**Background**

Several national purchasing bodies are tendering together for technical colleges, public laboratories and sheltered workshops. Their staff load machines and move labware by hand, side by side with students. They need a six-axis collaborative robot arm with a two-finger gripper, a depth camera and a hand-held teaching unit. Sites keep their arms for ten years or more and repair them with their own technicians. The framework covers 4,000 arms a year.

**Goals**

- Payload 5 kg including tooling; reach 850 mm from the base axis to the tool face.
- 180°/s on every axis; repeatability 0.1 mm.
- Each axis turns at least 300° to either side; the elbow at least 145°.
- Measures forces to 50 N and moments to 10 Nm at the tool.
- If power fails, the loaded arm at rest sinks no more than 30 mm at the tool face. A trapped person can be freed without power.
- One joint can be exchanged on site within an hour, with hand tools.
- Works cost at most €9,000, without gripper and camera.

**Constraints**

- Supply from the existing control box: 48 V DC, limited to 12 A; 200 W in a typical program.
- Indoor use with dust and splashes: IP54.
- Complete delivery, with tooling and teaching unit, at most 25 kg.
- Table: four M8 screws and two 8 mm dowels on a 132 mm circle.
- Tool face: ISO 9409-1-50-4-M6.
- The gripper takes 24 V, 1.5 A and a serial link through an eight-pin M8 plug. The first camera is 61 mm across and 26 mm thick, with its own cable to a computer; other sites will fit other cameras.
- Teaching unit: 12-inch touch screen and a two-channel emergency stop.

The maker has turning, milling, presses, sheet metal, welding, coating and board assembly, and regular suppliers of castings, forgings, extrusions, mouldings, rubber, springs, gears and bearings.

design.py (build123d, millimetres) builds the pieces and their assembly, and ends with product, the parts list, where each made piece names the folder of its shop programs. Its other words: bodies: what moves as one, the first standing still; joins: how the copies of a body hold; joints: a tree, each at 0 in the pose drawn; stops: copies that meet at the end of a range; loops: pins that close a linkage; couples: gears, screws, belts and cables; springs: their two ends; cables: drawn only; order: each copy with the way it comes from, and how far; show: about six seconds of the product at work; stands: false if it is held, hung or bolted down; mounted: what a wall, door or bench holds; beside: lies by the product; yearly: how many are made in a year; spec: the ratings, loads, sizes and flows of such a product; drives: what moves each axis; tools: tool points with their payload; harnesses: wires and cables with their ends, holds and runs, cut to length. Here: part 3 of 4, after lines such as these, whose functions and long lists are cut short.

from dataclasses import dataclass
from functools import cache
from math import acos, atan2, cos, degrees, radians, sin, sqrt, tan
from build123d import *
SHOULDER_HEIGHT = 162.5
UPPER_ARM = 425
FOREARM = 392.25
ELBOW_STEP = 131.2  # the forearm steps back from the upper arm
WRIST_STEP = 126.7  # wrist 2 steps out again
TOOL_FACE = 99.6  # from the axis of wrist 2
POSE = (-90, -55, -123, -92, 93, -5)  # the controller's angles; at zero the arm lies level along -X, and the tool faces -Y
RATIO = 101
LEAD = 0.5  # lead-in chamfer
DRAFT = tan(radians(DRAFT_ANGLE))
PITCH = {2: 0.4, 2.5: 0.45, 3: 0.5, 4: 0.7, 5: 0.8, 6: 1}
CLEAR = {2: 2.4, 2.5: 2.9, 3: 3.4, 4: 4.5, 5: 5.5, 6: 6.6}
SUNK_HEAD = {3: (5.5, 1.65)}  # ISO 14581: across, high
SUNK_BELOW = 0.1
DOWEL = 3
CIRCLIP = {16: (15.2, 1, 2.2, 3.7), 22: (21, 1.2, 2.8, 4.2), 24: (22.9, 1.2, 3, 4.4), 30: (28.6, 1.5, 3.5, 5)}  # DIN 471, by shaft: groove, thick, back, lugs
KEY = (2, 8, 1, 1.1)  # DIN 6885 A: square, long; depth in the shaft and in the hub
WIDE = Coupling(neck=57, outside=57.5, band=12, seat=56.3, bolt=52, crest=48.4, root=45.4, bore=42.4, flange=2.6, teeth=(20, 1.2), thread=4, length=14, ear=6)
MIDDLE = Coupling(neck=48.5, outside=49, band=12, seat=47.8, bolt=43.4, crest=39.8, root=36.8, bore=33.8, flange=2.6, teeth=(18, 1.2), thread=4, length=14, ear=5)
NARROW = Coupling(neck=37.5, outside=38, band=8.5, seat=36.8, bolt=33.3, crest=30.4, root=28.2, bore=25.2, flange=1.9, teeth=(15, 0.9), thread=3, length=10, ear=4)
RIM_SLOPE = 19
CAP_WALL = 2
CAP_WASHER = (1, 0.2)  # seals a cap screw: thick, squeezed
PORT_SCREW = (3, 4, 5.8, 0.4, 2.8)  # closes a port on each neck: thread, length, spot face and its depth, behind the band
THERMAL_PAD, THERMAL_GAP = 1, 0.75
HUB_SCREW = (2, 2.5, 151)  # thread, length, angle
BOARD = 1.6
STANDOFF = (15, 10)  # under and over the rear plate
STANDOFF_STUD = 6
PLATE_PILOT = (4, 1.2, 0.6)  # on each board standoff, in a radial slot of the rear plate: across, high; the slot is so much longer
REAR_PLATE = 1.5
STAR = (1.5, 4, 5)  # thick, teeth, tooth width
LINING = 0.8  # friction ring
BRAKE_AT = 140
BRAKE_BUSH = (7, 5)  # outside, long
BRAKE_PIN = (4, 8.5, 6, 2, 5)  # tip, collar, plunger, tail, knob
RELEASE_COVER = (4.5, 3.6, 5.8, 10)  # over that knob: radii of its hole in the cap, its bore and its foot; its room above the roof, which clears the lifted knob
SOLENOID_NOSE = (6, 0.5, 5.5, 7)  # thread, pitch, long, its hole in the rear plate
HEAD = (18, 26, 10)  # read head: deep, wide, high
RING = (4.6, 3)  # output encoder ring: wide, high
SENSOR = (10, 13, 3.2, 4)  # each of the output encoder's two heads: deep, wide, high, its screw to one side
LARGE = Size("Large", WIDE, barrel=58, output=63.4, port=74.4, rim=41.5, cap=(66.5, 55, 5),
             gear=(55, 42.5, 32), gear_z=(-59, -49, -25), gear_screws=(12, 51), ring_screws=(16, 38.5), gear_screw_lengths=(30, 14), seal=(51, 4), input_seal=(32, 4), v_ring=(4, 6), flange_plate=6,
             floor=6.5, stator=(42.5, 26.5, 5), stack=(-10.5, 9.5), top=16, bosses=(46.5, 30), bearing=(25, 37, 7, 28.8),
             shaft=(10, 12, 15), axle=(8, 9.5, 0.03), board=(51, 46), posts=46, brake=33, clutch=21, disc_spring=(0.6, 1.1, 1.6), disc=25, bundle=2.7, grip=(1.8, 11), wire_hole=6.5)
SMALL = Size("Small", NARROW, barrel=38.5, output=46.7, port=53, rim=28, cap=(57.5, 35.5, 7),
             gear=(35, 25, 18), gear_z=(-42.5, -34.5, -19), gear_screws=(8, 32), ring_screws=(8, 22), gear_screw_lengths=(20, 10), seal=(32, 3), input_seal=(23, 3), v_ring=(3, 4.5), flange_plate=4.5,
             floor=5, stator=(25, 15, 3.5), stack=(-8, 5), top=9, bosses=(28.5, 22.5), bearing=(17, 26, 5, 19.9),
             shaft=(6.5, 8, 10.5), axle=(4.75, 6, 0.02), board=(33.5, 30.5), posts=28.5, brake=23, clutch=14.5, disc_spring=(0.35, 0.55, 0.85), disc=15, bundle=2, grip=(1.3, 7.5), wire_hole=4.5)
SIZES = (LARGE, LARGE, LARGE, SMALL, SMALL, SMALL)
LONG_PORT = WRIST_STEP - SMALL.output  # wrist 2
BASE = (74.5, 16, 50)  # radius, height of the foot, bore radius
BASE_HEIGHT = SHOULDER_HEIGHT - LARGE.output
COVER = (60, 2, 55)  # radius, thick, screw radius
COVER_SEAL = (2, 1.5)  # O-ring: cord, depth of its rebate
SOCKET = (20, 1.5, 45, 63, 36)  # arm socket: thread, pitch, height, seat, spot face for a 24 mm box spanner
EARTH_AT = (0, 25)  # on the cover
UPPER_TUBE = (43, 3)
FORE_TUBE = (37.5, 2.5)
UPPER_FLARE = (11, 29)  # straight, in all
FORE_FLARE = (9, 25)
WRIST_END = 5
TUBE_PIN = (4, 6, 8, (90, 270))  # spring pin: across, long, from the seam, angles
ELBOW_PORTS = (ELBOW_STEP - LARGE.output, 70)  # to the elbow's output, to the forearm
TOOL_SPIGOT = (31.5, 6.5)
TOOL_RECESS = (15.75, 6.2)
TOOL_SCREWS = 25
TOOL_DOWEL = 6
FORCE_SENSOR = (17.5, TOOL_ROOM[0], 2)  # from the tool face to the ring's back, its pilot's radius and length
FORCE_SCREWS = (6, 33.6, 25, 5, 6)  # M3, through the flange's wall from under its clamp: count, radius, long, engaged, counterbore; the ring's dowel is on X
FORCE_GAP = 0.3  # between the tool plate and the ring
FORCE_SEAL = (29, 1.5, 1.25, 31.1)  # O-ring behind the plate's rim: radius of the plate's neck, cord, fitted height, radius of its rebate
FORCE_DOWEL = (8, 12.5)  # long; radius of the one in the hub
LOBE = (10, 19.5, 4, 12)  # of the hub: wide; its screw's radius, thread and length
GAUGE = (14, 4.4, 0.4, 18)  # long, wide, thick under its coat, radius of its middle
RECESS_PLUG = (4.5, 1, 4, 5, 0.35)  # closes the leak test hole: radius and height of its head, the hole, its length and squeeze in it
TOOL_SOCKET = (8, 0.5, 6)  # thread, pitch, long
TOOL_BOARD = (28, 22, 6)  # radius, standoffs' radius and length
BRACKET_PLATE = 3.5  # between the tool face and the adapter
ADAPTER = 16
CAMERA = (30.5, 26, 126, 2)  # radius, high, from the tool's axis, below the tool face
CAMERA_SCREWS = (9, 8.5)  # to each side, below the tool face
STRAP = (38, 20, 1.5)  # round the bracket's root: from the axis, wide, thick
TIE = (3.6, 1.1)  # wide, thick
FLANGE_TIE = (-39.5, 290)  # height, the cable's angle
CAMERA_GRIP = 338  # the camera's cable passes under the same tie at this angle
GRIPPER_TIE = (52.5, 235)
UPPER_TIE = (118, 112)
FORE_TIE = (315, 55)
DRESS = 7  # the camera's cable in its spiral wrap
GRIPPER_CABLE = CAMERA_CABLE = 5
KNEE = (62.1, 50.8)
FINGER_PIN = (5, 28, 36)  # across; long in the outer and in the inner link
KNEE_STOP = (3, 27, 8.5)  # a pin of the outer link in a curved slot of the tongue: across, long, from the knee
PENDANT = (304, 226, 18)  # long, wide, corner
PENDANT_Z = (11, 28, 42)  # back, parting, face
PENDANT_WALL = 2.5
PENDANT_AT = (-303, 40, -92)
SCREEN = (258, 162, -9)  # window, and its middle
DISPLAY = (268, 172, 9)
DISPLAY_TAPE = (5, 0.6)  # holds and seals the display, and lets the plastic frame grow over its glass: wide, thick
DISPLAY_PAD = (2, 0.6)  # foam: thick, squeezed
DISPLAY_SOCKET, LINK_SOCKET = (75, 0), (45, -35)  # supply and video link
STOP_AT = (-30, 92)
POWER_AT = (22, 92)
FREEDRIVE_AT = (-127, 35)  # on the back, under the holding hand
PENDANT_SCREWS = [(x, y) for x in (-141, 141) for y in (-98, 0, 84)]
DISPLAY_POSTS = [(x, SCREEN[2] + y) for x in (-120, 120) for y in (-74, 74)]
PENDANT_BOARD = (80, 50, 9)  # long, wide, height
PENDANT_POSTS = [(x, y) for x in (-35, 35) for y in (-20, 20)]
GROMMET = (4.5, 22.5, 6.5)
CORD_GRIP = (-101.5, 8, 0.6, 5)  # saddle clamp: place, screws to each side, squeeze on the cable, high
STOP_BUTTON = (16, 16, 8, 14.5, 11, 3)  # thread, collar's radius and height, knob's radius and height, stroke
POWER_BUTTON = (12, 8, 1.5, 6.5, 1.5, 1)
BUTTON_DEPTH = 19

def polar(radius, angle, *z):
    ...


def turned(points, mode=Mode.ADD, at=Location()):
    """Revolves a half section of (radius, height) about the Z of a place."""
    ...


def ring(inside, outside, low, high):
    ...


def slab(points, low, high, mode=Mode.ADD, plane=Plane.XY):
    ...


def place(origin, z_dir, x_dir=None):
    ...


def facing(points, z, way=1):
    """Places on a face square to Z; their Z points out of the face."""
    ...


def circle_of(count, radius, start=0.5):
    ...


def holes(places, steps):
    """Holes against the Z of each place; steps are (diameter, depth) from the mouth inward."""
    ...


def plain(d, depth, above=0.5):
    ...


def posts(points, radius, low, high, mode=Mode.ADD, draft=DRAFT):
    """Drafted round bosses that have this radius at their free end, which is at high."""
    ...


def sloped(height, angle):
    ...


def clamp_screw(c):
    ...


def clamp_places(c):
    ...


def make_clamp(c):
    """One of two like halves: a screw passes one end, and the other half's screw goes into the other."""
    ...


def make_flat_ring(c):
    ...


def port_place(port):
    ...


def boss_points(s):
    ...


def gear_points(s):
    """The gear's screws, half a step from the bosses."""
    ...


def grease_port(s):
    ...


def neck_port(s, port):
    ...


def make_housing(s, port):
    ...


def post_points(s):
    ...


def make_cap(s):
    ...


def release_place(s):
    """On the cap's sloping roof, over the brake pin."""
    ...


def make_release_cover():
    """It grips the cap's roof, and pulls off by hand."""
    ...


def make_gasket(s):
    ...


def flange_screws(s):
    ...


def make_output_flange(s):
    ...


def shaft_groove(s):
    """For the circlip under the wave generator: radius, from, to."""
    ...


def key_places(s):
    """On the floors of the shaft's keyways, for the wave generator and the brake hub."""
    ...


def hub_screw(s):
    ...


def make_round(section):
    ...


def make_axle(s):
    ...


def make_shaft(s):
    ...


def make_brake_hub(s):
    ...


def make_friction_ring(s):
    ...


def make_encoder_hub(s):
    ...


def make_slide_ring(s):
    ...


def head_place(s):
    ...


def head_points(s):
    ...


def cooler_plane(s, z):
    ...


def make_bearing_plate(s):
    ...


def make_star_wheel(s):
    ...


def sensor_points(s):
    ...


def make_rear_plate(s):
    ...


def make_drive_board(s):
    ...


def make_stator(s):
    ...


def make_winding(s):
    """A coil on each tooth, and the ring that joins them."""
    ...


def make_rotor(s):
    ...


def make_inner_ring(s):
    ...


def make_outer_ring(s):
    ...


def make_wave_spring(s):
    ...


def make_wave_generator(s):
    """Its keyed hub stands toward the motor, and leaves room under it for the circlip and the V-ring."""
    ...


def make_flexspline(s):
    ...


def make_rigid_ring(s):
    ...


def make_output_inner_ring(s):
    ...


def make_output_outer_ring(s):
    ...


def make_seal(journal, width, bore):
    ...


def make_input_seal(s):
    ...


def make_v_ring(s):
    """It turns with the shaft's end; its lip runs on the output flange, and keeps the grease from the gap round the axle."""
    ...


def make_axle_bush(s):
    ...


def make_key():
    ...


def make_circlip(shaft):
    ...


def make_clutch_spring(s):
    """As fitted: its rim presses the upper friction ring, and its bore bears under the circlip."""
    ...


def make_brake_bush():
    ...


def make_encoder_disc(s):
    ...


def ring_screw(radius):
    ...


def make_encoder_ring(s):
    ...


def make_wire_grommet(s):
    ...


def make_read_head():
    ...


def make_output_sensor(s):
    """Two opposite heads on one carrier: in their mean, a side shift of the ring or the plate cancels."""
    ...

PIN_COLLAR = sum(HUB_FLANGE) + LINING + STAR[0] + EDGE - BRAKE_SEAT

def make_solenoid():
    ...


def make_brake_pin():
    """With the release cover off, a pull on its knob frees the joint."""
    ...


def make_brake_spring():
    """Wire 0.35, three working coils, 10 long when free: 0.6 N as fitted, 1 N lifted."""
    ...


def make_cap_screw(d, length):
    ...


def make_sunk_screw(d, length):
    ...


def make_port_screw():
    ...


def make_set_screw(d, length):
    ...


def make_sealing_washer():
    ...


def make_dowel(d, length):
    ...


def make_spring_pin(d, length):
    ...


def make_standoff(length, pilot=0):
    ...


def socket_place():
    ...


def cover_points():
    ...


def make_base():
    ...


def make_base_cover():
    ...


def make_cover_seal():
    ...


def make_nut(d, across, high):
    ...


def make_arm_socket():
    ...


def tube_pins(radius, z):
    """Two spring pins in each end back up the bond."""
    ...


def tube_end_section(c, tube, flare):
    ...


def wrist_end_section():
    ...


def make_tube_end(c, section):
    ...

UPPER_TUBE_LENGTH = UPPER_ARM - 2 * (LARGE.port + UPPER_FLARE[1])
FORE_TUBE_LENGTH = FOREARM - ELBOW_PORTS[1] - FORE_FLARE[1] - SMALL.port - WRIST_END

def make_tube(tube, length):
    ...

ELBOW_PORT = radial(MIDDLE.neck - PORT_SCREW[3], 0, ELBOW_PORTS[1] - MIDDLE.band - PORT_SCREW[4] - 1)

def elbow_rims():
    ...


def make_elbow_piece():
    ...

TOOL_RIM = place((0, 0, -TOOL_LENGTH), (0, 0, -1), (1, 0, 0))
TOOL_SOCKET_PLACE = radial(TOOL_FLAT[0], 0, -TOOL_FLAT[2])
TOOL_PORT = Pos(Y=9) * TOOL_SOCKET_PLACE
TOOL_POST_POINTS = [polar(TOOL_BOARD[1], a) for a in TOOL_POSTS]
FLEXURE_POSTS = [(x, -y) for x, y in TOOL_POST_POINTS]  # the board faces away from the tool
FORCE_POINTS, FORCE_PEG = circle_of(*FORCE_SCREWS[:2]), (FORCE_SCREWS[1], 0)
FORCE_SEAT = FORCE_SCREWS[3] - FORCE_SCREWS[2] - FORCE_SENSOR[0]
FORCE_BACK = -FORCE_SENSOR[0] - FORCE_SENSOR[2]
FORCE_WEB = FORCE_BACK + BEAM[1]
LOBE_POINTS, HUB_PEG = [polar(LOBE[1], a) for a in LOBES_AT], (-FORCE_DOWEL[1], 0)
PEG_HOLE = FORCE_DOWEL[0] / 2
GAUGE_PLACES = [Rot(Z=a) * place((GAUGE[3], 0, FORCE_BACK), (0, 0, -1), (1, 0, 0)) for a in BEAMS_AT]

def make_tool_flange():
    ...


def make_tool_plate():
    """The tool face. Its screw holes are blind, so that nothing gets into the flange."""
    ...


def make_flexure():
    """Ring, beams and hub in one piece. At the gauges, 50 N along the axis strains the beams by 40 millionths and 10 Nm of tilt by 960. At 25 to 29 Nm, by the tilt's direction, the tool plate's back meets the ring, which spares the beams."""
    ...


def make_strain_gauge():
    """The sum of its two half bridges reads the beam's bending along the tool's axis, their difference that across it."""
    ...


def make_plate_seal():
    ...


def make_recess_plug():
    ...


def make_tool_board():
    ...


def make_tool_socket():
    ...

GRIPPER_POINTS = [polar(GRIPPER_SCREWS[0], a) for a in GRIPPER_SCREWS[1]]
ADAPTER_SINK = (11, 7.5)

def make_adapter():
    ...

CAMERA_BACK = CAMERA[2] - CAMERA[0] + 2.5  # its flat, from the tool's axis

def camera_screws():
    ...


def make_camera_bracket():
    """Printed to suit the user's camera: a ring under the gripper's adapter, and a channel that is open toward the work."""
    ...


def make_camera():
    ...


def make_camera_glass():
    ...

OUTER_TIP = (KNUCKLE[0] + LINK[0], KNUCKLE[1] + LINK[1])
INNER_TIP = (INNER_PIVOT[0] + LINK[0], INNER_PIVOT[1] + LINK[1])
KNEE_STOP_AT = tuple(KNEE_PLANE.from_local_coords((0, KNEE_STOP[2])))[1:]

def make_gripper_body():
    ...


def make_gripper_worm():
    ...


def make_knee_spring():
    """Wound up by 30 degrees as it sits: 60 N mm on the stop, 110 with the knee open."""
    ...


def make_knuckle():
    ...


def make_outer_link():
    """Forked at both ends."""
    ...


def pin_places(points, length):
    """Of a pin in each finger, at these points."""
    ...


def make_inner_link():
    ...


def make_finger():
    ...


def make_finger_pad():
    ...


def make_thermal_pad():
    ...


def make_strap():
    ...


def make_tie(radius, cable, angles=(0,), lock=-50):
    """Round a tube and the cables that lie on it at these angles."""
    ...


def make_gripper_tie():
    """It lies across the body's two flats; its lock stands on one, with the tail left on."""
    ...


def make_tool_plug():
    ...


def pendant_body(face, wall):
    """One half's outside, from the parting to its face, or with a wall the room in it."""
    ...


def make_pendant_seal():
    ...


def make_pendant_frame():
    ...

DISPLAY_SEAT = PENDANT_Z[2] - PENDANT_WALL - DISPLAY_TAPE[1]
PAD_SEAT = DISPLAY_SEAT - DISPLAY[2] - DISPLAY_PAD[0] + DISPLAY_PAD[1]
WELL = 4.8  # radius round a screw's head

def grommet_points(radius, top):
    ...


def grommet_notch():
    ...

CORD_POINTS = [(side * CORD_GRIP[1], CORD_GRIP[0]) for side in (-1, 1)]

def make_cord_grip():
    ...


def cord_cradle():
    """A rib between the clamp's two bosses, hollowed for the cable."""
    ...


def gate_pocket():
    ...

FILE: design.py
def make_pendant_back():
    (back, parting, face), cradle = PENDANT_Z, cord_cradle()
    wall, outside, room, notches = PENDANT_WALL, pendant_body(back, 0), pendant_body(back, PENDANT_WALL), [grommet_notch(), gate_pocket()]
    with BuildPart() as shell:
        add(outside)
        add(room, mode=Mode.SUBTRACT)
        posts(PENDANT_SCREWS, WELL, back + 1, parting + 1.5)
        posts(PENDANT_SCREWS, 2.95, parting + 2, parting, Mode.SUBTRACT, 0.15)  # the frame's bosses nest in these
        posts(PENDANT_SCREWS, WELL - 1.6, back - 1, parting - 2, Mode.SUBTRACT)
        holes(facing(PENDANT_SCREWS, parting), plain(CLEAR[3], 2))
        posts(DISPLAY_POSTS, 3, back + 1, PAD_SEAT)
        posts(DISPLAY_POSTS, 1.5, face, back + wall, Mode.SUBTRACT, DRAFT / 2)
        posts(PENDANT_POSTS, 2.8, 1, PENDANT_BOARD[2])
        holes(facing(PENDANT_POSTS, PENDANT_BOARD[2]), [(2.5, -0.5), (2.35, PENDANT_BOARD[2] - 1.8)])
        add(notches, mode=Mode.SUBTRACT)
        add(cradle)
        holes(facing(CORD_POINTS, GROMMET[1]), [(2.5, -0.5), (2.35, GROMMET[1] - back - wall)])
        holes(facing([FREEDRIVE_AT], back, -1), plain(POWER_BUTTON[0] + 0.3, wall))
    return shell.part


def make_pendant_board():
    with BuildPart() as board:
        Box(*PENDANT_BOARD[:2], BOARD, align=(Align.CENTER, Align.CENTER, Align.MIN))
        holes(facing(PENDANT_POSTS, BOARD), plain(3.2, BOARD))
    return board.part


def make_display():
    with BuildPart() as display:
        Box(*DISPLAY, align=(Align.CENTER, Align.CENTER, Align.MAX))
        with BuildSketch():
            RectangleRounded(SCREEN[0] - 0.6, SCREEN[1] - 0.6, 2)
        extrude(amount=1.5)
        with Locations(*((x + 3, y, -DISPLAY[2]) for x, y in (DISPLAY_SOCKET, LINK_SOCKET))):
            Box(6, 12, 5, align=(Align.CENTER, Align.CENTER, Align.MAX))
    return display.part


def make_display_tape():
    (long, wide, _), (band, thick) = DISPLAY, DISPLAY_TAPE
    with BuildPart() as tape:
        with BuildSketch():
            Rectangle(long, wide)
            Rectangle(long - 2 * band, wide - 2 * band, mode=Mode.SUBTRACT)
        extrude(amount=thick)
    return tape.part


def make_display_pad():
    return make_round(ring(0, 3, 0, DISPLAY_PAD[0]))


def make_grommet():
    """Its Z runs out along the cable, from the wall's outside."""
    radius, height, cable = GROMMET
    with BuildPart() as grommet:
        turned([(0, -4.7), (radius + 1, -4.7), (radius + 1, -2.8), (radius - 0.5, -2.8), (radius - 0.5, 0), (radius + 2, 0), (radius + 2, 4), (radius - 0.3, 32), (0, 32)])
        slab(grommet_points(radius, PENDANT_Z[1] - height), -2.8, 0)
        Hole(cable / 2)
    return grommet.part


def make_button(size):
    d, radius, high, *_ = size
    with BuildPart() as button:
        turned([(0, -BUTTON_DEPTH), (d / 2 - 0.7, -BUTTON_DEPTH, -LEAD), (d / 2 - 0.7, -10), (d / 2, -10), (d / 2, 0), (radius, 0), (radius, high, 1), (0, high)])
        holes(facing([(0, 0)], high), plain(d / 2 + 0.1, high + 6))
    return button.part


def make_knob(size):
    d, _, seat, radius, high, stroke = size
    return make_round([(0, stroke - 6), (d / 4, stroke - 6), (d / 4, seat + stroke), (radius, seat + stroke), (radius, seat + stroke + high, high / 3), (0, seat + stroke + high)])


def make_button_nut(size):
    return make_nut(size[0], size[0] + 3, 3)


def make_plastics_screw(length):
    with BuildPart() as screw:
        turned([(0, -length), (1.5, -length, -LEAD), (1.5, 0), (2.8, 0), (2.8, 2.2, 1), (0, 2.2)])
        slab([polar((1.4, 1)[k % 2], 30 * k) for k in range(12)], 1, 2.2, Mode.SUBTRACT)
    return screw.part

TURRET = Rot(Z=POSE[0] + 90)
UPPER = TURRET * Pos(-LARGE.port - LARGE.output, 0, SHOULDER_HEIGHT) * Rot(X=-POSE[1] - 90)
FORE = UPPER * Pos(ELBOW_STEP, 0, UPPER_ARM) * Rot(X=-POSE[2])
WRIST = FORE * Pos(-WRIST_STEP, 0, FOREARM) * Rot(X=-POSE[3] - 90)
HAND = WRIST * Pos(Z=SMALL.output + SMALL.port) * Rot(Z=POSE[4] - 90)
JOINTS = [
    TURRET * place((0, 0, SHOULDER_HEIGHT), (0, 0, 1), (-1, 0, 0)),
    UPPER * place((0, 0, 0), (-1, 0, 0), (0, 0, 1)),
    UPPER * place((0, 0, UPPER_ARM), (-1, 0, 0), (0, 0, -1)),
    FORE * place((0, 0, FOREARM), (1, 0, 0), (0, 0, -1)),
    WRIST * place((0, 0, 0), (0, 0, -1), (1, 0, 0)),
    HAND * place((0, 0, 0), (0, 1, 0), (0, 0, -1)),
]
TOOL = JOINTS[5] * Rot(Z=-POSE[5]) * place((0, 0, -TOOL_FACE), (0, 0, -1), (1, 0, 0))
GRIPPER = TOOL * Pos(Z=BRACKET_PLATE + ADAPTER)
FINGERS = [GRIPPER, GRIPPER * Rot(Z=180)]
CAMERA_PLACE = TOOL * Pos(-CAMERA[2], 0, CAMERA[3])
TOOL_BOARD_PLACE = TOOL * place((0, 0, FORCE_BACK - TOOL_BOARD[2]), (0, 0, -1), (1, 0, 0))
TIES = [frame * Pos(Z=z) * Rot(Z=angle) for frame, (z, angle) in ((TOOL, FLANGE_TIE), (FORE, FORE_TIE), (UPPER, UPPER_TIE))]
PENDANT_PLACE = Pos(PENDANT_AT[:2]) * Rot(Z=PENDANT_AT[2])
STOP_PLACE, POWER_PLACE = (PENDANT_PLACE * Pos(*point, PENDANT_Z[2]) for point in (STOP_AT, POWER_AT))
FREEDRIVE_PLACE = PENDANT_PLACE * place((*FREEDRIVE_AT, PENDANT_Z[0]), (0, 0, -1), (1, 0, 0))
DISPLAY_PLACE = PENDANT_PLACE * Pos(0, SCREEN[2], DISPLAY_SEAT)
GROMMET_PLACE = PENDANT_PLACE * place((0, -PENDANT[1] / 2, GROMMET[1]), (0, -1, 0), (1, 0, 0))
PORTS = [at * port_place(LONG_PORT if k == 4 else s.port) for k, (at, s) in enumerate(zip(JOINTS, SIZES))]
# The ten couplings from the base out: size, place, the copy with the rim, the copy with the collar
COUPLINGS = [
    (WIDE, Pos(Z=BASE_HEIGHT), "Base-1", "Large output flange-1"),
    (WIDE, PORTS[0], "Large housing-1", "Large output flange-2"),
    (WIDE, PORTS[1], "Large housing-2", "Upper tube end-1"),
    (WIDE, PORTS[2], "Large housing-3", "Upper tube end-2"),
    (WIDE, FORE * elbow_rims()[0][1], "Elbow piece-1", "Large output flange-3"),
    (MIDDLE, FORE * elbow_rims()[1][1], "Elbow piece-1", "Forearm tube end-1"),
    (NARROW, PORTS[3], "Small housing-1", "Wrist tube end-1"),
    (NARROW, PORTS[4], "Long housing-1", "Small output flange-1"),
    (NARROW, PORTS[5], "Small housing-2", "Small output flange-2"),
    (NARROW, TOOL * TOOL_RIM, "Tool flange-1", "Small output flange-3"),
]
OUTPUTS = [COUPLINGS[k][1] * Pos(Z=s.output) for k, s in zip((0, 1, 4, 7, 8, 9), SIZES)]
# The four bonded laps: tube, end, places of the pins
LAPS = [(tube, end, [at * p for p in tube_pins(size[0], seam + TUBE_PIN[2])]) for tube, end, size, at, seam in (
    ("Upper tube-1", "Upper tube end-1", UPPER_TUBE, PORTS[1], UPPER_FLARE[1]), ("Upper tube-1", "Upper tube end-2", UPPER_TUBE, PORTS[2], UPPER_FLARE[1]),
    ("Forearm tube-1", "Forearm tube end-1", FORE_TUBE, COUPLINGS[5][1], FORE_FLARE[1]), ("Forearm tube-1", "Wrist tube end-1", FORE_TUBE, PORTS[3], WRIST_END))]
PORT_SCREWS = [*(at * neck_port(s, LONG_PORT if k == 4 else s.port) for k, (at, s) in enumerate(zip(JOINTS, SIZES))), FORE * ELBOW_PORT, TOOL * TOOL_PORT]


def inside(s, piece, places=(Location(),), frames=JOINTS):
    """Copies of a piece in each joint of one size."""
    return [frame * at * piece for frame, size in zip(frames, SIZES) if size is s for at in places]


def in_all(piece, places, frames=JOINTS):
    """Copies of a piece that both sizes share; places gives its places for a size."""
    return [frame * at * piece for frame, s in zip(frames, SIZES) for at in places(s)]


def in_clamps(piece, sizes, within=lambda c: Location()):
    """Copies of a piece in both halves of each clamp of these sizes."""
    return [frame * half * within(c) * piece for c, frame, *_ in COUPLINGS if c in sizes for half in clamp_places(c)]


def bearing_places(s):
    return [Pos(Z=s.front_bearing), Pos(Z=s.rear_bearing)]


def lining_places(s):
    return [Pos(Z=s.star_z - LINING), Pos(Z=s.star_z + STAR[0])]


def input_seal_place(s):
    """Its lip faces the grease."""
    return facing([(0, 0)], s.gear_z[2] + s.input_seal[1], -1)


def gear_screws(s):
    return facing(gear_points(s), s.gear_z[1], -1)


def brake_place(s, z):
    return [Pos(polar(s.brake, BRAKE_AT, z))]


if __name__ == "__main__":
    small_housing, upper_end = make_housing(SMALL, SMALL.port), make_tube_end(WIDE, tube_end_section(WIDE, UPPER_TUBE, UPPER_FLARE))
    wide_band, narrow_band, tool_standoff = make_flat_ring(WIDE), make_flat_ring(NARROW), make_standoff(TOOL_BOARD[2])
    knuckle, outer_link, inner_link, finger, finger_pad = make_knuckle(), make_outer_link(), make_inner_link(), make_finger(), make_finger_pad()
    knee_spring, strain_gauge = make_knee_spring(), make_strain_gauge()
    tube_pin, port_screw = make_spring_pin(*TUBE_PIN[:2]), make_port_screw()
    assembly = Compound(children=[
        Location() * make_base(),  # Base-1
        Pos(Z=0.5) * make_base_cover(),  # Base cover-1
        Pos(Z=0.5 + COVER[1] + COVER_SEAL[1] / 2) * make_cover_seal(),  # Cover seal-1
        *[at * make_sunk_screw(3, 8) for at in facing([*cover_points(), EARTH_AT], 0.5 + SUNK_BELOW, -1)],  # Cover screw
        Pos(*EARTH_AT, 0.5 + COVER[1]) * make_nut(3, 5.5, 2.4),  # Earth nut-1
        socket_place() * make_arm_socket(),  # Arm socket-1
        *inside(LARGE, make_housing(LARGE, LARGE.port)),  # Large housing
        *[at * small_housing for at in (JOINTS[3], JOINTS[5])],  # Small housing
        JOINTS[4] * make_housing(SMALL, LONG_PORT),  # Long housing-1
        *[at * upper_end for at in PORTS[1:3]],  # Upper tube end
        PORTS[1] * Pos(Z=UPPER_FLARE[1]) * make_tube(UPPER_TUBE, UPPER_TUBE_LENGTH),  # Upper tube-1

        FORE * make_elbow_piece(),  # Elbow piece-1
        FORE * Pos(Z=ELBOW_PORTS[1]) * make_tube_end(MIDDLE, tube_end_section(MIDDLE, FORE_TUBE, FORE_FLARE)),  # Forearm tube end-1
        PORTS[3] * Pos(Z=WRIST_END) * make_tube(FORE_TUBE, FORE_TUBE_LENGTH),  # Forearm tube-1
        PORTS[3] * make_tube_end(NARROW, wrist_end_section()),  # Wrist tube end-1
        *[at * Pos(Z=-TUBE_PIN[1] - 0.1) * tube_pin for *_, places in LAPS for at in places],  # Tube pin
        *[at * port_screw for at in PORT_SCREWS],  # Port screw
        *[at * wide_band for c, at, *_ in COUPLINGS if c is WIDE],  # Large flat ring
        *[at * make_flat_ring(c) for c, at, *_ in COUPLINGS if c is MIDDLE],  # Forearm flat ring
        *[at * narrow_band for c, at, *_ in COUPLINGS if c is NARROW],  # Small flat ring
        *in_clamps(make_clamp(WIDE), [WIDE]),  # Large clamp
        *in_clamps(make_clamp(MIDDLE), [MIDDLE]),  # Forearm clamp
        *in_clamps(make_clamp(NARROW), [NARROW]),  # Small clamp
        *in_clamps(make_cap_screw(WIDE.thread, WIDE.length), [WIDE, MIDDLE], clamp_screw),  # Large coupling screw
        *in_clamps(make_cap_screw(NARROW.thread, NARROW.length), [NARROW], clamp_screw),  # Small coupling screw
        *inside(LARGE, make_cap(LARGE)),  # Large cap
        *inside(LARGE, make_gasket(LARGE), [Location(sloped(LARGE.rim, RIM_SLOPE))]),  # Large gasket
        *inside(LARGE, make_stator(LARGE)),  # Large stator
        *inside(LARGE, make_winding(LARGE)),  # Large winding
        *inside(LARGE, make_rotor(LARGE)),  # Large rotor
        *inside(LARGE, make_shaft(LARGE)),  # Large motor shaft
        *inside(LARGE, make_inner_ring(LARGE), bearing_places(LARGE)),  # Large bearing inner ring
        *inside(LARGE, make_outer_ring(LARGE), bearing_places(LARGE)),  # Large bearing outer ring
        *inside(LARGE, make_wave_spring(LARGE), [Pos(Z=LARGE.spring_z)]),  # Large wave spring
        *inside(LARGE, make_bearing_plate(LARGE)),  # Large bearing plate
        *inside(LARGE, make_wave_generator(LARGE)),  # Large wave generator
        *inside(LARGE, make_flexspline(LARGE)),  # Large flexspline
        *inside(LARGE, make_rigid_ring(LARGE), frames=OUTPUTS),  # Large circular spline
        *inside(LARGE, make_output_inner_ring(LARGE), frames=OUTPUTS),  # Large output bearing inner ring
        *inside(LARGE, make_output_outer_ring(LARGE)),  # Large output bearing outer ring
        *inside(LARGE, make_cap_screw(4, LARGE.gear_screw_lengths[0]), gear_screws(LARGE)),  # Large gear screw
        *inside(LARGE, make_seal(*LARGE.seal, LARGE.output_seat), [Pos(Z=LARGE.seal_z)]),  # Large output seal
        *inside(LARGE, make_input_seal(LARGE), input_seal_place(LARGE)),  # Large input seal
        *inside(LARGE, make_output_flange(LARGE), frames=OUTPUTS),  # Large output flange
        *inside(LARGE, make_cap_screw(4, LARGE.gear_screw_lengths[1]), flange_screws(LARGE), OUTPUTS),  # Large flange screw
        *inside(LARGE, make_axle(LARGE), frames=OUTPUTS),  # Large hollow axle
        *inside(LARGE, make_slide_ring(LARGE), frames=OUTPUTS),  # Large slide ring
        *inside(LARGE, make_circlip(2 * LARGE.shaft[1]), [Pos(Z=shaft_groove(LARGE)[1])]),  # Large shaft circlip
        *inside(LARGE, make_v_ring(LARGE), [Pos(Z=LARGE.gear_z[0])]),  # Large axle seal
        *inside(LARGE, make_axle_bush(LARGE), [Pos(Z=LARGE.flange_z)], OUTPUTS),  # Large axle bush
        *inside(LARGE, make_brake_hub(LARGE)),  # Large brake hub
        *inside(LARGE, make_encoder_hub(LARGE)),  # Large encoder hub
        *inside(LARGE, make_wire_grommet(LARGE), [Pos(Z=LARGE.rear_z)]),  # Large wire grommet
        *inside(LARGE, make_friction_ring(LARGE), lining_places(LARGE)),  # Large friction ring
        *inside(LARGE, make_star_wheel(LARGE), [Pos(Z=LARGE.star_z)]),  # Large star wheel
        *inside(LARGE, make_clutch_spring(LARGE), [Pos(Z=LARGE.clutch_top)]),  # Large clutch spring
        *inside(LARGE, make_circlip(2 * LARGE.sleeve), [Pos(Z=LARGE.clip_z)]),  # Large retaining ring
        *inside(LARGE, make_drive_board(LARGE), [Pos(Z=LARGE.board_z)]),  # Large drive board
        *inside(LARGE, make_encoder_disc(LARGE), [Pos(Z=LARGE.disc_z)]),  # Large encoder disc
        *inside(LARGE, make_encoder_ring(LARGE), [Pos(Z=LARGE.ring_z)], OUTPUTS),  # Large encoder ring
        *inside(LARGE, make_rear_plate(LARGE), [Pos(Z=LARGE.rear_z)]),  # Large rear plate
        *inside(SMALL, make_cap(SMALL)),  # Small cap
        *inside(SMALL, make_gasket(SMALL), [Location(sloped(SMALL.rim, RIM_SLOPE))]),  # Small gasket
        *inside(SMALL, make_stator(SMALL)),  # Small stator
        *inside(SMALL, make_winding(SMALL)),  # Small winding
        *inside(SMALL, make_rotor(SMALL)),  # Small rotor
        *inside(SMALL, make_shaft(SMALL)),  # Small motor shaft
        *inside(SMALL, make_inner_ring(SMALL), bearing_places(SMALL)),  # Small bearing inner ring
        *inside(SMALL, make_outer_ring(SMALL), bearing_places(SMALL)),  # Small bearing outer ring
        *inside(SMALL, make_wave_spring(SMALL), [Pos(Z=SMALL.spring_z)]),  # Small wave spring
        *inside(SMALL, make_bearing_plate(SMALL)),  # Small bearing plate
        *inside(SMALL, make_wave_generator(SMALL)),  # Small wave generator
        *inside(SMALL, make_flexspline(SMALL)),  # Small flexspline
        *inside(SMALL, make_rigid_ring(SMALL), frames=OUTPUTS),  # Small circular spline
        *inside(SMALL, make_output_inner_ring(SMALL), frames=OUTPUTS),  # Small output bearing inner ring
        *inside(SMALL, make_output_outer_ring(SMALL)),  # Small output bearing outer ring
        *inside(SMALL, make_cap_screw(3, SMALL.gear_screw_lengths[0]), gear_screws(SMALL)),  # Small gear screw
        *inside(SMALL, make_seal(*SMALL.seal, SMALL.output_seat), [Pos(Z=SMALL.seal_z)]),  # Small output seal
        *inside(SMALL, make_input_seal(SMALL), input_seal_place(SMALL)),  # Small input seal
        *inside(SMALL, make_output_flange(SMALL), frames=OUTPUTS),  # Small output flange
        *inside(SMALL, make_cap_screw(3, SMALL.gear_screw_lengths[1]), flange_screws(SMALL), OUTPUTS),  # Small flange screw
        *inside(SMALL, make_axle(SMALL), frames=OUTPUTS),  # Small hollow axle
        *inside(SMALL, make_slide_ring(SMALL), frames=OUTPUTS),  # Small slide ring
        *inside(SMALL, make_circlip(2 * SMALL.shaft[1]), [Pos(Z=shaft_groove(SMALL)[1])]),  # Small shaft circlip
        *inside(SMALL, make_v_ring(SMALL), [Pos(Z=SMALL.gear_z[0])]),  # Small axle seal
        *inside(SMALL, make_axle_bush(SMALL), [Pos(Z=SMALL.flange_z)], OUTPUTS),  # Small axle bush
        *inside(SMALL, make_brake_hub(SMALL)),  # Small brake hub
        *inside(SMALL, make_encoder_hub(SMALL)),  # Small encoder hub
        *inside(SMALL, make_wire_grommet(SMALL), [Pos(Z=SMALL.rear_z)]),  # Small wire grommet
        *inside(SMALL, make_friction_ring(SMALL), lining_places(SMALL)),  # Small friction ring
        *inside(SMALL, make_star_wheel(SMALL), [Pos(Z=SMALL.star_z)]),  # Small star wheel
        *inside(SMALL, make_clutch_spring(SMALL), [Pos(Z=SMALL.clutch_top)]),  # Small clutch spring
        *inside(SMALL, make_circlip(2 * SMALL.sleeve), [Pos(Z=SMALL.clip_z)]),  # Small retaining ring
        *inside(SMALL, make_drive_board(SMALL), [Pos(Z=SMALL.board_z)]),  # Small drive board
        *inside(SMALL, make_encoder_disc(SMALL), [Pos(Z=SMALL.disc_z)]),  # Small encoder disc
        *inside(SMALL, make_encoder_ring(SMALL), [Pos(Z=SMALL.ring_z)], OUTPUTS),  # Small encoder ring
        *inside(SMALL, make_rear_plate(SMALL), [Pos(Z=SMALL.rear_z)]),  # Small rear plate
        *in_all(make_cap_screw(3, 10), lambda s: facing(boss_points(s), s.plate_top)),  # Plate screw
        *in_all(make_thermal_pad(), lambda s: [Location(cooler_plane(s, s.board_z - THERMAL_GAP))]),  # Thermal pad
        *in_all(make_standoff(STANDOFF[0], PLATE_PILOT[1]), lambda s: facing(post_points(s), s.board_top)),  # Board standoff
        *in_all(make_standoff(STANDOFF[1]), lambda s: facing(post_points(s), s.rear_z + REAR_PLATE)),  # Cap standoff
        *in_all(make_sealing_washer(), lambda s: facing(post_points(s), s.cap_seat + CAP_WALL - CAP_WASHER[1] / 2)),  # Cap washer
        *in_all(make_cap_screw(3, 8), lambda s: facing(post_points(s), s.cap_seat + CAP_WALL + CAP_WASHER[0] - CAP_WASHER[1])),  # Cap screw
        *in_all(make_read_head(), lambda s: [head_place(s)]),  # Read head
        *in_all(make_cap_screw(2.5, 16), lambda s: facing(head_points(s), s.board_top + HEAD[2])),  # Read head screw
        *inside(LARGE, make_output_sensor(LARGE), [Pos(Z=LARGE.rear_z)]),  # Large output sensor
        *inside(SMALL, make_output_sensor(SMALL), [Pos(Z=SMALL.rear_z)]),  # Small output sensor
        *in_all(make_cap_screw(2, 4), lambda s: facing(sensor_points(s), s.rear_z + REAR_PLATE)),  # Sensor screw
        *in_all(make_solenoid(), lambda s: brake_place(s, s.rear_z)),  # Brake solenoid
        *in_all(make_brake_pin(), lambda s: brake_place(s, s.pin_z)),  # Brake pin
        *in_all(make_brake_spring(), lambda s: brake_place(s, s.pin_z + PIN_COLLAR)),  # Brake spring
        *in_all(make_nut(SOLENOID_NOSE[0], 10, 3), lambda s: brake_place(s, s.rear_z + REAR_PLATE)),  # Solenoid nut
        *in_all(make_brake_bush(), lambda s: brake_place(s, s.pin_z)),  # Brake bush
        *in_all(make_release_cover(), lambda s: [release_place(s)]),  # Release cover
        *in_all(make_key(), key_places),  # Shaft key
        *in_all(make_set_screw(*HUB_SCREW[:2]), lambda s: [hub_screw(s)]),  # Hub screw
        *in_all(make_set_screw(*HUB_SCREW[:2]), lambda s: [Pos(Z=s.ring_z) * ring_screw(s.axle_seat + HUB_SCREW[1])], OUTPUTS),  # Ring screw
        *in_all(make_set_screw(3, 3), lambda s: [grease_port(s)]),  # Grease screw
        TOOL * make_tool_flange(),  # Tool flange-1
        TOOL * make_flexure(),  # Force sensor flexure-1
        *[TOOL * at * strain_gauge for at in GAUGE_PLACES],  # Strain gauge
        TOOL * make_tool_plate(),  # Tool plate-1
        TOOL * Pos(Z=FORCE_GAP - TOOL_SPIGOT[1] - FORCE_SEAL[2] / 2) * make_plate_seal(),  # Tool plate seal-1
        *[TOOL * at * make_cap_screw(*LOBE[2:]) for at in facing(LOBE_POINTS, FORCE_BACK, -1)],  # Tool plate screw
        TOOL * Pos(Z=-TOOL_RECESS[1]) * make_recess_plug(),  # Recess plug-1
        *[TOOL * Pos(*point, z - PEG_HOLE) * make_dowel(DOWEL, FORCE_DOWEL[0]) for point, z in ((HUB_PEG, FORCE_WEB), (FORCE_PEG, -FORCE_SENSOR[0]))],  # Force sensor dowel
        *[TOOL * at * make_cap_screw(3, FORCE_SCREWS[2]) for at in facing(FORCE_POINTS, FORCE_SEAT, -1)],  # Force sensor screw
        *[TOOL * at * tool_standoff for at in facing(FLEXURE_POSTS, FORCE_BACK, -1)],  # Tool standoff
        TOOL_BOARD_PLACE * make_tool_board(),  # Tool board-1
        *[TOOL_BOARD_PLACE * at * make_cap_screw(3, 5) for at in facing(TOOL_POST_POINTS, BOARD)],  # Tool board screw
        TOOL * TOOL_SOCKET_PLACE * make_tool_socket(),  # Tool socket-1
        TOOL * Pos(TOOL_SCREWS, 0, -6) * make_dowel(TOOL_DOWEL, 20),  # Tool dowel-1
        TOOL * make_camera_bracket(),  # Camera bracket-1
        CAMERA_PLACE * make_camera(),  # Camera-1
        CAMERA_PLACE * make_camera_glass(),  # Camera glass-1
        *[TOOL * at * make_cap_screw(3, 8) for at in camera_screws()],  # Camera screw
        TOOL * Pos(Z=BRACKET_PLATE) * make_adapter(),  # Gripper adapter-1
        *[TOOL * at * make_cap_screw(6, 20) for at in facing(circle_of(4, TOOL_SCREWS), BRACKET_PLATE + ADAPTER - ADAPTER_SINK[1])],  # Adapter screw
        GRIPPER * make_gripper_body(),  # Gripper body-1
        GRIPPER * make_gripper_worm(),  # Gripper worm-1
        *[at * knuckle for at in FINGERS],  # Knuckle
        *[at * knee_spring for at in FINGERS],  # Knee spring
        *[at * outer_link for at in FINGERS],  # Outer link
        *[at * make_dowel(*FINGER_PIN[:2]) for at in pin_places([KNEE, OUTER_TIP], FINGER_PIN[1])],  # Outer link pin
        *[at * make_dowel(*KNEE_STOP[:2]) for at in pin_places([KNEE_STOP_AT], KNEE_STOP[1])],  # Knee stop pin
        *[at * make_dowel(*FINGER_PIN[::2]) for at in pin_places([INNER_TIP], FINGER_PIN[2])],  # Inner link pin
        *[at * inner_link for at in FINGERS],  # Inner link
        *[at * finger for at in FINGERS],  # Finger
        *[at * finger_pad for at in FINGERS],  # Finger pad
        *[GRIPPER * at * make_cap_screw(5, 25) for at in facing(GRIPPER_POINTS, 15)],  # Gripper screw
        TOOL * TOOL_SOCKET_PLACE * make_tool_plug(),  # Tool plug-1
        TIES[0] * make_tie(NARROW.neck, GRIPPER_CABLE, (0, CAMERA_GRIP - FLANGE_TIE[1], 180), 110),  # Flange tie-1
        TOOL * Pos(Z=GRIPPER_TIE[0]) * make_gripper_tie(),  # Gripper tie-1
        TIES[1] * make_tie(FORE_TUBE[0], DRESS),  # Forearm tie-1
        TIES[2] * make_tie(UPPER_TUBE[0], DRESS),  # Upper arm tie-1
        TOOL * make_strap(),  # Strap-1
        PENDANT_PLACE * make_pendant_back(),  # Pendant back-1
        PENDANT_PLACE * make_pendant_frame(),  # Pendant frame-1
        PENDANT_PLACE * Pos(Z=PENDANT_BOARD[2]) * make_pendant_board(),  # Pendant board-1
        *[PENDANT_PLACE * at * make_plastics_screw(8) for at in facing(PENDANT_POSTS, PENDANT_BOARD[2] + BOARD)],  # Pendant board screw
        *[PENDANT_PLACE * at * make_plastics_screw(12) for at in facing(PENDANT_SCREWS, PENDANT_Z[1] - 2, -1)],  # Pendant screw
        DISPLAY_PLACE * make_display(),  # Display-1
        DISPLAY_PLACE * make_display_tape(),  # Display tape-1
        *[PENDANT_PLACE * at * make_display_pad() for at in facing(DISPLAY_POSTS, PAD_SEAT)],  # Display pad
        GROMMET_PLACE * make_grommet(),  # Grommet-1
        PENDANT_PLACE * Pos(0, CORD_GRIP[0], GROMMET[1]) * make_cord_grip(),  # Cord grip-1
        *[PENDANT_PLACE * at * make_plastics_screw(12) for at in facing(CORD_POINTS, GROMMET[1] + CORD_GRIP[3])],  # Cord grip screw
        PENDANT_PLACE * make_pendant_seal(),  # Pendant seal-1
        STOP_PLACE * make_button(STOP_BUTTON),  # Stop switch-1
        STOP_PLACE * make_knob(STOP_BUTTON),  # Stop knob-1
        STOP_PLACE * Pos(Z=-PENDANT_WALL - 3) * make_button_nut(STOP_BUTTON),  # Stop nut-1
        POWER_PLACE * make_button(POWER_BUTTON),  # Power switch-1
        POWER_PLACE * make_knob(POWER_BUTTON),  # Power knob-1
        POWER_PLACE * Pos(Z=-PENDANT_WALL - 3) * make_button_nut(POWER_BUTTON),  # Power nut-1
        FREEDRIVE_PLACE * make_button(POWER_BUTTON),  # Freedrive switch-1
        FREEDRIVE_PLACE * make_knob(POWER_BUTTON),  # Freedrive knob-1
        FREEDRIVE_PLACE * Pos(Z=-PENDANT_WALL - 3) * make_button_nut(POWER_BUTTON),  # Freedrive nut-1
    ])


# ================================================================ the product
def spot(frame, *point):
    return [round(v, 3) for v in (frame * Pos(*point)).position]


def way(frame, *direction):
    return [round(v, 6) for v in (frame * Pos(*direction)).position - frame.position]


def several(name, count, before=0):
    return [f"{name}-{before + k + 1}" for k in range(count)]


def own(k, name, count=1):
    """The copies in joint k of a piece that comes in both sizes (small initial), or that both share (capital)."""
    return several(name, count, k * count) if name[0].isupper() else several(f"{SIZES[k].name} {name}", count, k % 3 * count)


def one(k, name):
    return own(k, name)[0]


def made(name, material, finish):
    return {name: {"folder": name.lower().replace(" ", "_"), "material": material, "finish": finish}}


def thread(male, d, start, end, pitch=None):
    return {"male": male, "d": d, "pitch": pitch or PITCH[d], "from": list(start), "to": list(end)}


def sunk_screw(d, length):
    return {"bought": f"countersunk Torx screw M{d} x {length}, ISO 14581, 010.9, zinc flake", "material": "steel C45", "finish": "zinc steel",
            "threads": [thread(True, d, (0, 0, -SUNK_HEAD[d][1]), (0, 0, -length))]}


def standoff(length, pilot=0):
    return {"bought": f"hexagon standoff M3 x {length}, male-female" + f", with a {PLATE_PILOT[0]} mm centring collar" * (pilot > 0), "material": "brass C360", "finish": "nickel",
            "threads": [thread(True, 3, (0, 0, 0), (0, 0, -STANDOFF_STUD)), thread(False, 3, (0, 0, length + pilot), (0, 0, max(2, length - 7.5)))]}


HOUSINGS = ["Large housing-1", "Large housing-2", "Large housing-3", "Small housing-1", "Long housing-1", "Small housing-2"]
LINKS = ["foot", "shoulder link", "upper arm", "forearm", "wrist 1 link", "wrist 2 link", "tool"]
WROUGHT, STRONG, DIE_CAST, GRAVITY_CAST = "aluminium 6061-T6", "aluminium 7075-T6", "aluminium A380", "aluminium A356"
GREY, BLUE, BRIGHT, BLACK = "#a3a19d paint", "#b3d3e6 plastic", "aluminium", "#1b1b1f paint"
GRIPPER_UNIT = "adaptive two-finger gripper, 85 mm, 24 V, RS-485, with motor and worm gearbox"
SOLENOID_UNIT = "pull solenoid 13 x 14.5, 72 ohm, 2 W held, 32 W pulsed, with hardened catch pin, release knob on a long stem and return spring"
CAMERA_UNIT = "depth camera 61 x 26, USB-C, 5 V 3.5 W"

pieces = {
    **made("Base", WROUGHT, BRIGHT), **made("Base cover", "aluminium 5052-H32", BRIGHT), **made("Long housing", GRAVITY_CAST, GREY),
    **made("Upper tube", WROUGHT, BRIGHT), **made("Upper tube end", WROUGHT, BRIGHT), **made("Elbow piece", GRAVITY_CAST, GREY),
    **made("Forearm tube", WROUGHT, BRIGHT), **made("Forearm tube end", WROUGHT, BRIGHT), **made("Wrist tube end", WROUGHT, BRIGHT),
    **made("Forearm flat ring", "rubber NBR", "#303034 rubber"), **made("Tool flange", WROUGHT, BRIGHT), **made("Tool board", "FR4", "green plastic"),
    **made("Forearm clamp", WROUGHT, BRIGHT), **made("Camera bracket", "PA12", "white plastic"), **made("Gripper adapter", WROUGHT, "black anodised aluminium"),
    **made("Force sensor flexure", STRONG, BRIGHT), **made("Tool plate", STRONG, BRIGHT),
    "Cover screw": sunk_screw(3, 8),
    "Cover seal": {"bought": f"ORING {2 * BASE[2]}x{COVER_SEAL[0]}"},
    "Earth nut": {"bought": "ISO4032 M3"},
    "Arm socket": {"bought": "M23 panel socket, 6 pins, 28 A, M20 x 1.5", "material": "brass C360", "finish": "nickel", "grams": 45,
                   "threads": [thread(True, SOCKET[0], (0, 0, 0), (0, 0, -14), SOCKET[1])]},
    "Plate screw": {"bought": "ISO4762 M3x10"},
    "Thermal pad": {"bought": "self-adhesive thermal pad 17 x 5 x 1", "material": "silicone", "finish": "grey rubber"},
    "Board standoff": standoff(STANDOFF[0], PLATE_PILOT[1]), "Cap standoff": standoff(STANDOFF[1]), "Tool standoff": standoff(TOOL_BOARD[2]),
    "Cap screw": {"bought": "ISO4762 M3x8", "finish": "stainless steel"},
    "Cap washer": {"bought": "sealing washer 2.8 x 6 x 1", "material": "rubber NBR", "finish": "black rubber"},
    "Release cover": {"bought": f"domed push-in cover for a {2 * RELEASE_COVER[0]:g} mm hole, {RELEASE_COVER[3]} mm of room, red", "material": "rubber NBR", "finish": "#d03a30 rubber"},
    "Read head": {"bought": "optical encoder read head, 3 channels, 3.3 V, with lead", "material": "PBT-GF30", "finish": "#5a463c plastic", "grams": 5},
    "Read head screw": {"bought": "ISO4762 M2.5x16", "finish": "blackened steel"},
    "Sensor screw": {"bought": "ISO4762 M2x4"},
    "Brake solenoid": {"bought": SOLENOID_UNIT, "material": "mild steel S235", "finish": "zinc steel", "grams": 12,
                       "threads": [thread(True, SOLENOID_NOSE[0], (0, 0, 0), (0, 0, SOLENOID_NOSE[2]), SOLENOID_NOSE[1])]},
    "Brake pin": {"bought": SOLENOID_UNIT, "material": "stainless steel 420", "finish": "steel", "grams": 6},
    "Brake spring": {"bought": SOLENOID_UNIT, "material": "spring steel", "finish": "steel", "grams": 0.1},
    "Solenoid nut": {"bought": f"ISO4035 M{SOLENOID_NOSE[0]}x{SOLENOID_NOSE[1]}"},
    "Brake bush": {"bought": f"hardened guide bush {BRAKE_PIN[0]} x {BRAKE_BUSH[0]} x {BRAKE_BUSH[1]}", "material": "bearing steel 100Cr6", "finish": "steel"},
    "Shaft key": {"bought": f"parallel key DIN 6885 A {KEY[0]} x {KEY[0]} x {KEY[1]}", "material": "steel C45", "finish": "steel"},
    "Tube pin": {"bought": f"slotted spring pin {TUBE_PIN[0]} x {TUBE_PIN[1]}, ISO 8752, stainless", "material": "stainless spring steel 301", "finish": "stainless steel"},
    "Port screw": {"bought": f"cheese head Torx screw M{PORT_SCREW[0]} x {PORT_SCREW[1]}, ISO 14580, A2", "material": "stainless steel 304", "finish": "stainless steel",
                   "threads": [thread(True, PORT_SCREW[0], (0, 0, 0), (0, 0, -PORT_SCREW[1]))]},
    "Strain gauge": {"bought": f"foil strain gauge {GAUGE[0]} x {GAUGE[1]}, two half bridges of 1000 ohm, 3.3 V, coated, with leads", "material": "PET", "finish": "#c8862c plastic", "grams": 0.1},
    "Tool plate seal": {"bought": f"ORING {2 * FORCE_SEAL[0]}x{FORCE_SEAL[1]}"},
    "Tool plate screw": {"bought": f"ISO4762 M{LOBE[2]}x{LOBE[3]}"},
    "Recess plug": {"bought": f"push-in sealing plug for a {RECESS_PLUG[2]} mm hole", "material": "silicone", "finish": "grey rubber"},
    "Force sensor dowel": {"bought": f"ISO2338 {DOWEL}x{FORCE_DOWEL[0]}"},
    "Force sensor screw": {"bought": f"ISO4762 M3x{FORCE_SCREWS[2]}"},
    **{name: {"bought": f"ISO4026 M{HUB_SCREW[0]}x{HUB_SCREW[1]}"} for name in ("Hub screw", "Ring screw")},
    "Grease screw": {"bought": "ISO4026 M3x3", "finish": "stainless steel"},
    "Tool board screw": {"bought": "ISO4762 M3x5"},
    "Tool socket": {"bought": "M8 panel connector, 8 pins, 30 V 1.5 A, with leads", "material": "brass C360", "finish": "nickel", "grams": 5,
                    "threads": [thread(True, TOOL_SOCKET[0], (0, 0, 0), (0, 0, -TOOL_SOCKET[2]), TOOL_SOCKET[1]), thread(True, 8, (0, 0, 1.5), (0, 0, 9), 1)]},
    "Tool plug": {"bought": "M8 angled cable socket, 8 pins, 30 V 1.5 A", "material": "PA6", "finish": "black plastic", "grams": 8, "threads": [thread(False, 8, (0, 0, 2.5), (0, 0, 9), 1)]},
    **{name: {"bought": f"cable tie {TIE[0]} x 370, {colour}", "material": "PA6", "finish": f"{colour} plastic", "flexible": True}
       for name, colour in (("Flange tie", "black"), ("Gripper tie", "white"), ("Forearm tie", "grey"), ("Upper arm tie", "white"))},
    "Strap": {"bought": f"hook-and-loop strap, {STRAP[1]} wide", "material": "fabric", "finish": "#38363c fabric"},
    "Tool dowel": {"bought": "ISO2338 6x20"},
    "Camera": {"bought": CAMERA_UNIT, "material": WROUGHT, "finish": "#d8d8da paint", "grams": 90,
               "threads": [thread(False, 3, *[(CAMERA[2] - CAMERA_BACK - deep, side * CAMERA_SCREWS[0], CAMERA_SCREWS[1] - CAMERA[3]) for deep in (0, 5)]) for side in (-1, 1)]},
    "Camera glass": {"bought": CAMERA_UNIT, "material": "glass", "finish": "black plastic", "grams": 7},
    "Camera screw": {"bought": "ISO4762 M3x8"},
    "Adapter screw": {"bought": "ISO4762 M6x20"},
    "Gripper screw": {"bought": "ISO4762 M5x25", "finish": "stainless steel"},
    **{name: {"bought": GRIPPER_UNIT, "material": WROUGHT, "finish": BLACK, "grams": grams} for name, grams in (("Gripper body", 560), ("Outer link", 29), ("Inner link", 35), ("Finger", 23))},
    "Knuckle": {"bought": GRIPPER_UNIT, "material": WROUGHT, "finish": BRIGHT, "grams": 19},
    **{name: {"bought": GRIPPER_UNIT, "material": "stainless steel 420", "finish": "stainless steel", "grams": grams}
       for name, grams in (("Outer link pin", 4.2), ("Inner link pin", 5.4), ("Knee stop pin", 1.5))},
    "Knee spring": {"bought": GRIPPER_UNIT, "material": "spring steel", "finish": "steel", "grams": 0.7},
    "Gripper worm": {"bought": GRIPPER_UNIT, "material": "steel C45", "finish": "steel", "grams": 15},
    "Finger pad": {"bought": GRIPPER_UNIT, "material": "silicone", "finish": "#c4c8c8 rubber", "grams": 2},
}
# By size: gear size and grams, motor's torque, current and grams, motor bearing, rated and peak torque at the joint.
# Large: 1.6 Nm x 101 x 0.75 gives 121 Nm; small: the gear's 14 Nm is the limit. Both motors reach 3030 rpm on 48 V.
RATINGS = {LARGE: (25, 1310, 1.6, 9.5, 720, 6805, 121, 150), SMALL: (14, 410, 0.3, 2, 150, 6803, 14, 28)}

for s, (gear_size, gear_grams, torque, amps, motor_grams, bearing, *_) in RATINGS.items():
    n, d = s.name, s.coupling.thread
    gear = {"bought": f"strain wave reducer, size {gear_size}, hat type, high torque, hollow, {RATIO}:1, with crossed roller bearing", "material": "bearing steel 100Cr6", "finish": "steel"}
    motor = {"bought": f"frameless three-phase motor, {2 * s.stator[0]:g} mm, 48 V {torque} Nm {amps} A", "material": "electrical steel M270-35A"}
    for name, material, finish in (
            ("housing", GRAVITY_CAST, GREY), ("cap", "PC-ABS", BLUE), ("gasket", "foam", "#55585c rubber"), ("flat ring", "rubber NBR", "#303034 rubber"),
            ("motor shaft", "steel C45", "steel"), ("bearing plate", DIE_CAST, BRIGHT), ("output flange", WROUGHT, BRIGHT), ("hollow axle", WROUGHT, BRIGHT),
            ("slide ring", "PTFE", "#b9b9b6 plastic"), ("brake hub", "steel C45", "steel"), ("encoder hub", WROUGHT, BRIGHT), ("star wheel", "spring steel", "blackened steel"),
            ("friction ring", "phosphor bronze", "bronze"), ("drive board", "FR4", "green plastic"), ("rear plate", "aluminium 5052-H32", BRIGHT), ("clamp", WROUGHT, BRIGHT)):
        pieces |= made(f"{n} {name}", material, finish)
    pieces |= {
        f"{n} stator": {**motor, "finish": "steel", "grams": round(0.48 * motor_grams)},
        f"{n} winding": {**motor, "material": "copper", "finish": "copper", "grams": round(0.28 * motor_grams)},
        f"{n} rotor": {**motor, "finish": "nickel", "grams": round(0.24 * motor_grams)},
        f"{n} bearing inner ring": {"bought": f"BEARING {bearing}"},
        f"{n} bearing outer ring": {"bought": f"BEARING {bearing}"},
        f"{n} wave spring": {"bought": f"wave washer for a {s.bearing[1]} mm bearing bore, free height 2", "material": "spring steel", "finish": "blackened steel", "grams": 1},
        f"{n} wave generator": {**gear, "grams": round(0.13 * gear_grams)},
        f"{n} flexspline": {**gear, "grams": round(0.09 * gear_grams)},
        f"{n} circular spline": {**gear, "grams": round(0.15 * gear_grams),
                                 "threads": [thread(False, d, (*p, s.gear_z[0]), (*p, s.gear_z[1])) for p in circle_of(*s.ring_screws, 0)]},
        f"{n} output bearing inner ring": {**gear, "grams": round(0.29 * gear_grams)},
        f"{n} output bearing outer ring": {**gear, "grams": round(0.34 * gear_grams)},
        f"{n} gear screw": {"bought": f"ISO4762 M{d}x{s.gear_screw_lengths[0]}"},
        f"{n} flange screw": {"bought": f"ISO4762 M{d}x{s.gear_screw_lengths[1]}"},
        f"{n} coupling screw": {"bought": f"ISO4762 M{d}x{s.coupling.length}"},
        f"{n} output seal": {"bought": f"rotary lip seal {2 * s.seal[0]} x {2 * s.output_seat} x {s.seal[1]}", "material": "rubber NBR", "finish": "black rubber"},
        f"{n} input seal": {"bought": f"rotary lip seal {s.bearing[0]} x {s.input_seal[0]} x {s.input_seal[1]}", "material": "rubber NBR", "finish": "black rubber"},
        f"{n} axle seal": {"bought": f"V-ring lip seal for a {2 * s.shaft[1]} mm shaft", "material": "rubber NBR", "finish": "black rubber"},
        f"{n} axle bush": {"bought": f"push-in wire bush for a {2 * s.axle[0]:g} mm tube", "material": "PA6", "finish": "white plastic"},
        f"{n} wire grommet": {"bought": f"slit sleeve grommet for a {2 * s.wire_hole:g} mm hole", "material": "rubber EPDM", "finish": "black rubber"},
        **{f"{n} {name}": {"bought": f"circlip DIN 471 {shaft} x {CIRCLIP[shaft][1]}", "material": "spring steel", "finish": "blackened steel", "flexible": True}
           for name, shaft in (("retaining ring", 2 * s.sleeve), ("shaft circlip", 2 * s.shaft[1]))},
        f"{n} clutch spring": {"bought": f"disc spring {2 * s.clutch - 1:g} x {2 * s.sleeve + 0.4:g} x {s.disc_spring[0]}, free height {s.disc_spring[2]}", "material": "spring steel", "finish": "blackened steel"},
        f"{n} encoder disc": {"bought": f"optical code disc, {2 * s.disc} mm", "material": "glass", "finish": "black plastic"},
        f"{n} output sensor": {"bought": f"magnetic absolute encoder module with two opposite heads, for a {2 * (s.axle_seat + RING[0]):g} mm ring, SSI, 3.3 V, with lead",
                               "material": "PBT-GF30", "finish": "black plastic", "grams": 4, "threads": [thread(False, 2, (*p, 0), (*p, -SENSOR[2])) for p in sensor_points(s)]},
        f"{n} encoder ring": {"bought": f"magnetic encoder ring on a steel hub, bore {2 * s.axle[1] - 0.5:g}", "material": "stainless steel 430", "finish": "blackened steel",
                              "threads": [thread(False, HUB_SCREW[0], *(spot(ring_screw(s.axle_seat + r), 0, 0, 0) for r in (RING[0], 0)))]},
    }

bodies = {link: [] for link in LINKS}
# Screws in metal get medium threadlocker, which also seals the grease, port, earth and cover screws; it isn't listed as a join
# The standoffs get the strong grade and the cap screws none, so that taking a cap off never loosens the rear plate.
joins, joints, couples, stops, springs, drives, modules = [], [], [], [], [], [], []


def put(copies, frame=None, direction=(0, 0, 1), travel=60):
    copies = [copies] if isinstance(copies, str) else copies
    return {"put": copies, "from": way(frame, *direction), "travel": travel} if frame is not None else {"put": copies}


UP, DOWN = (0, 0, 1), (0, 0, -1)
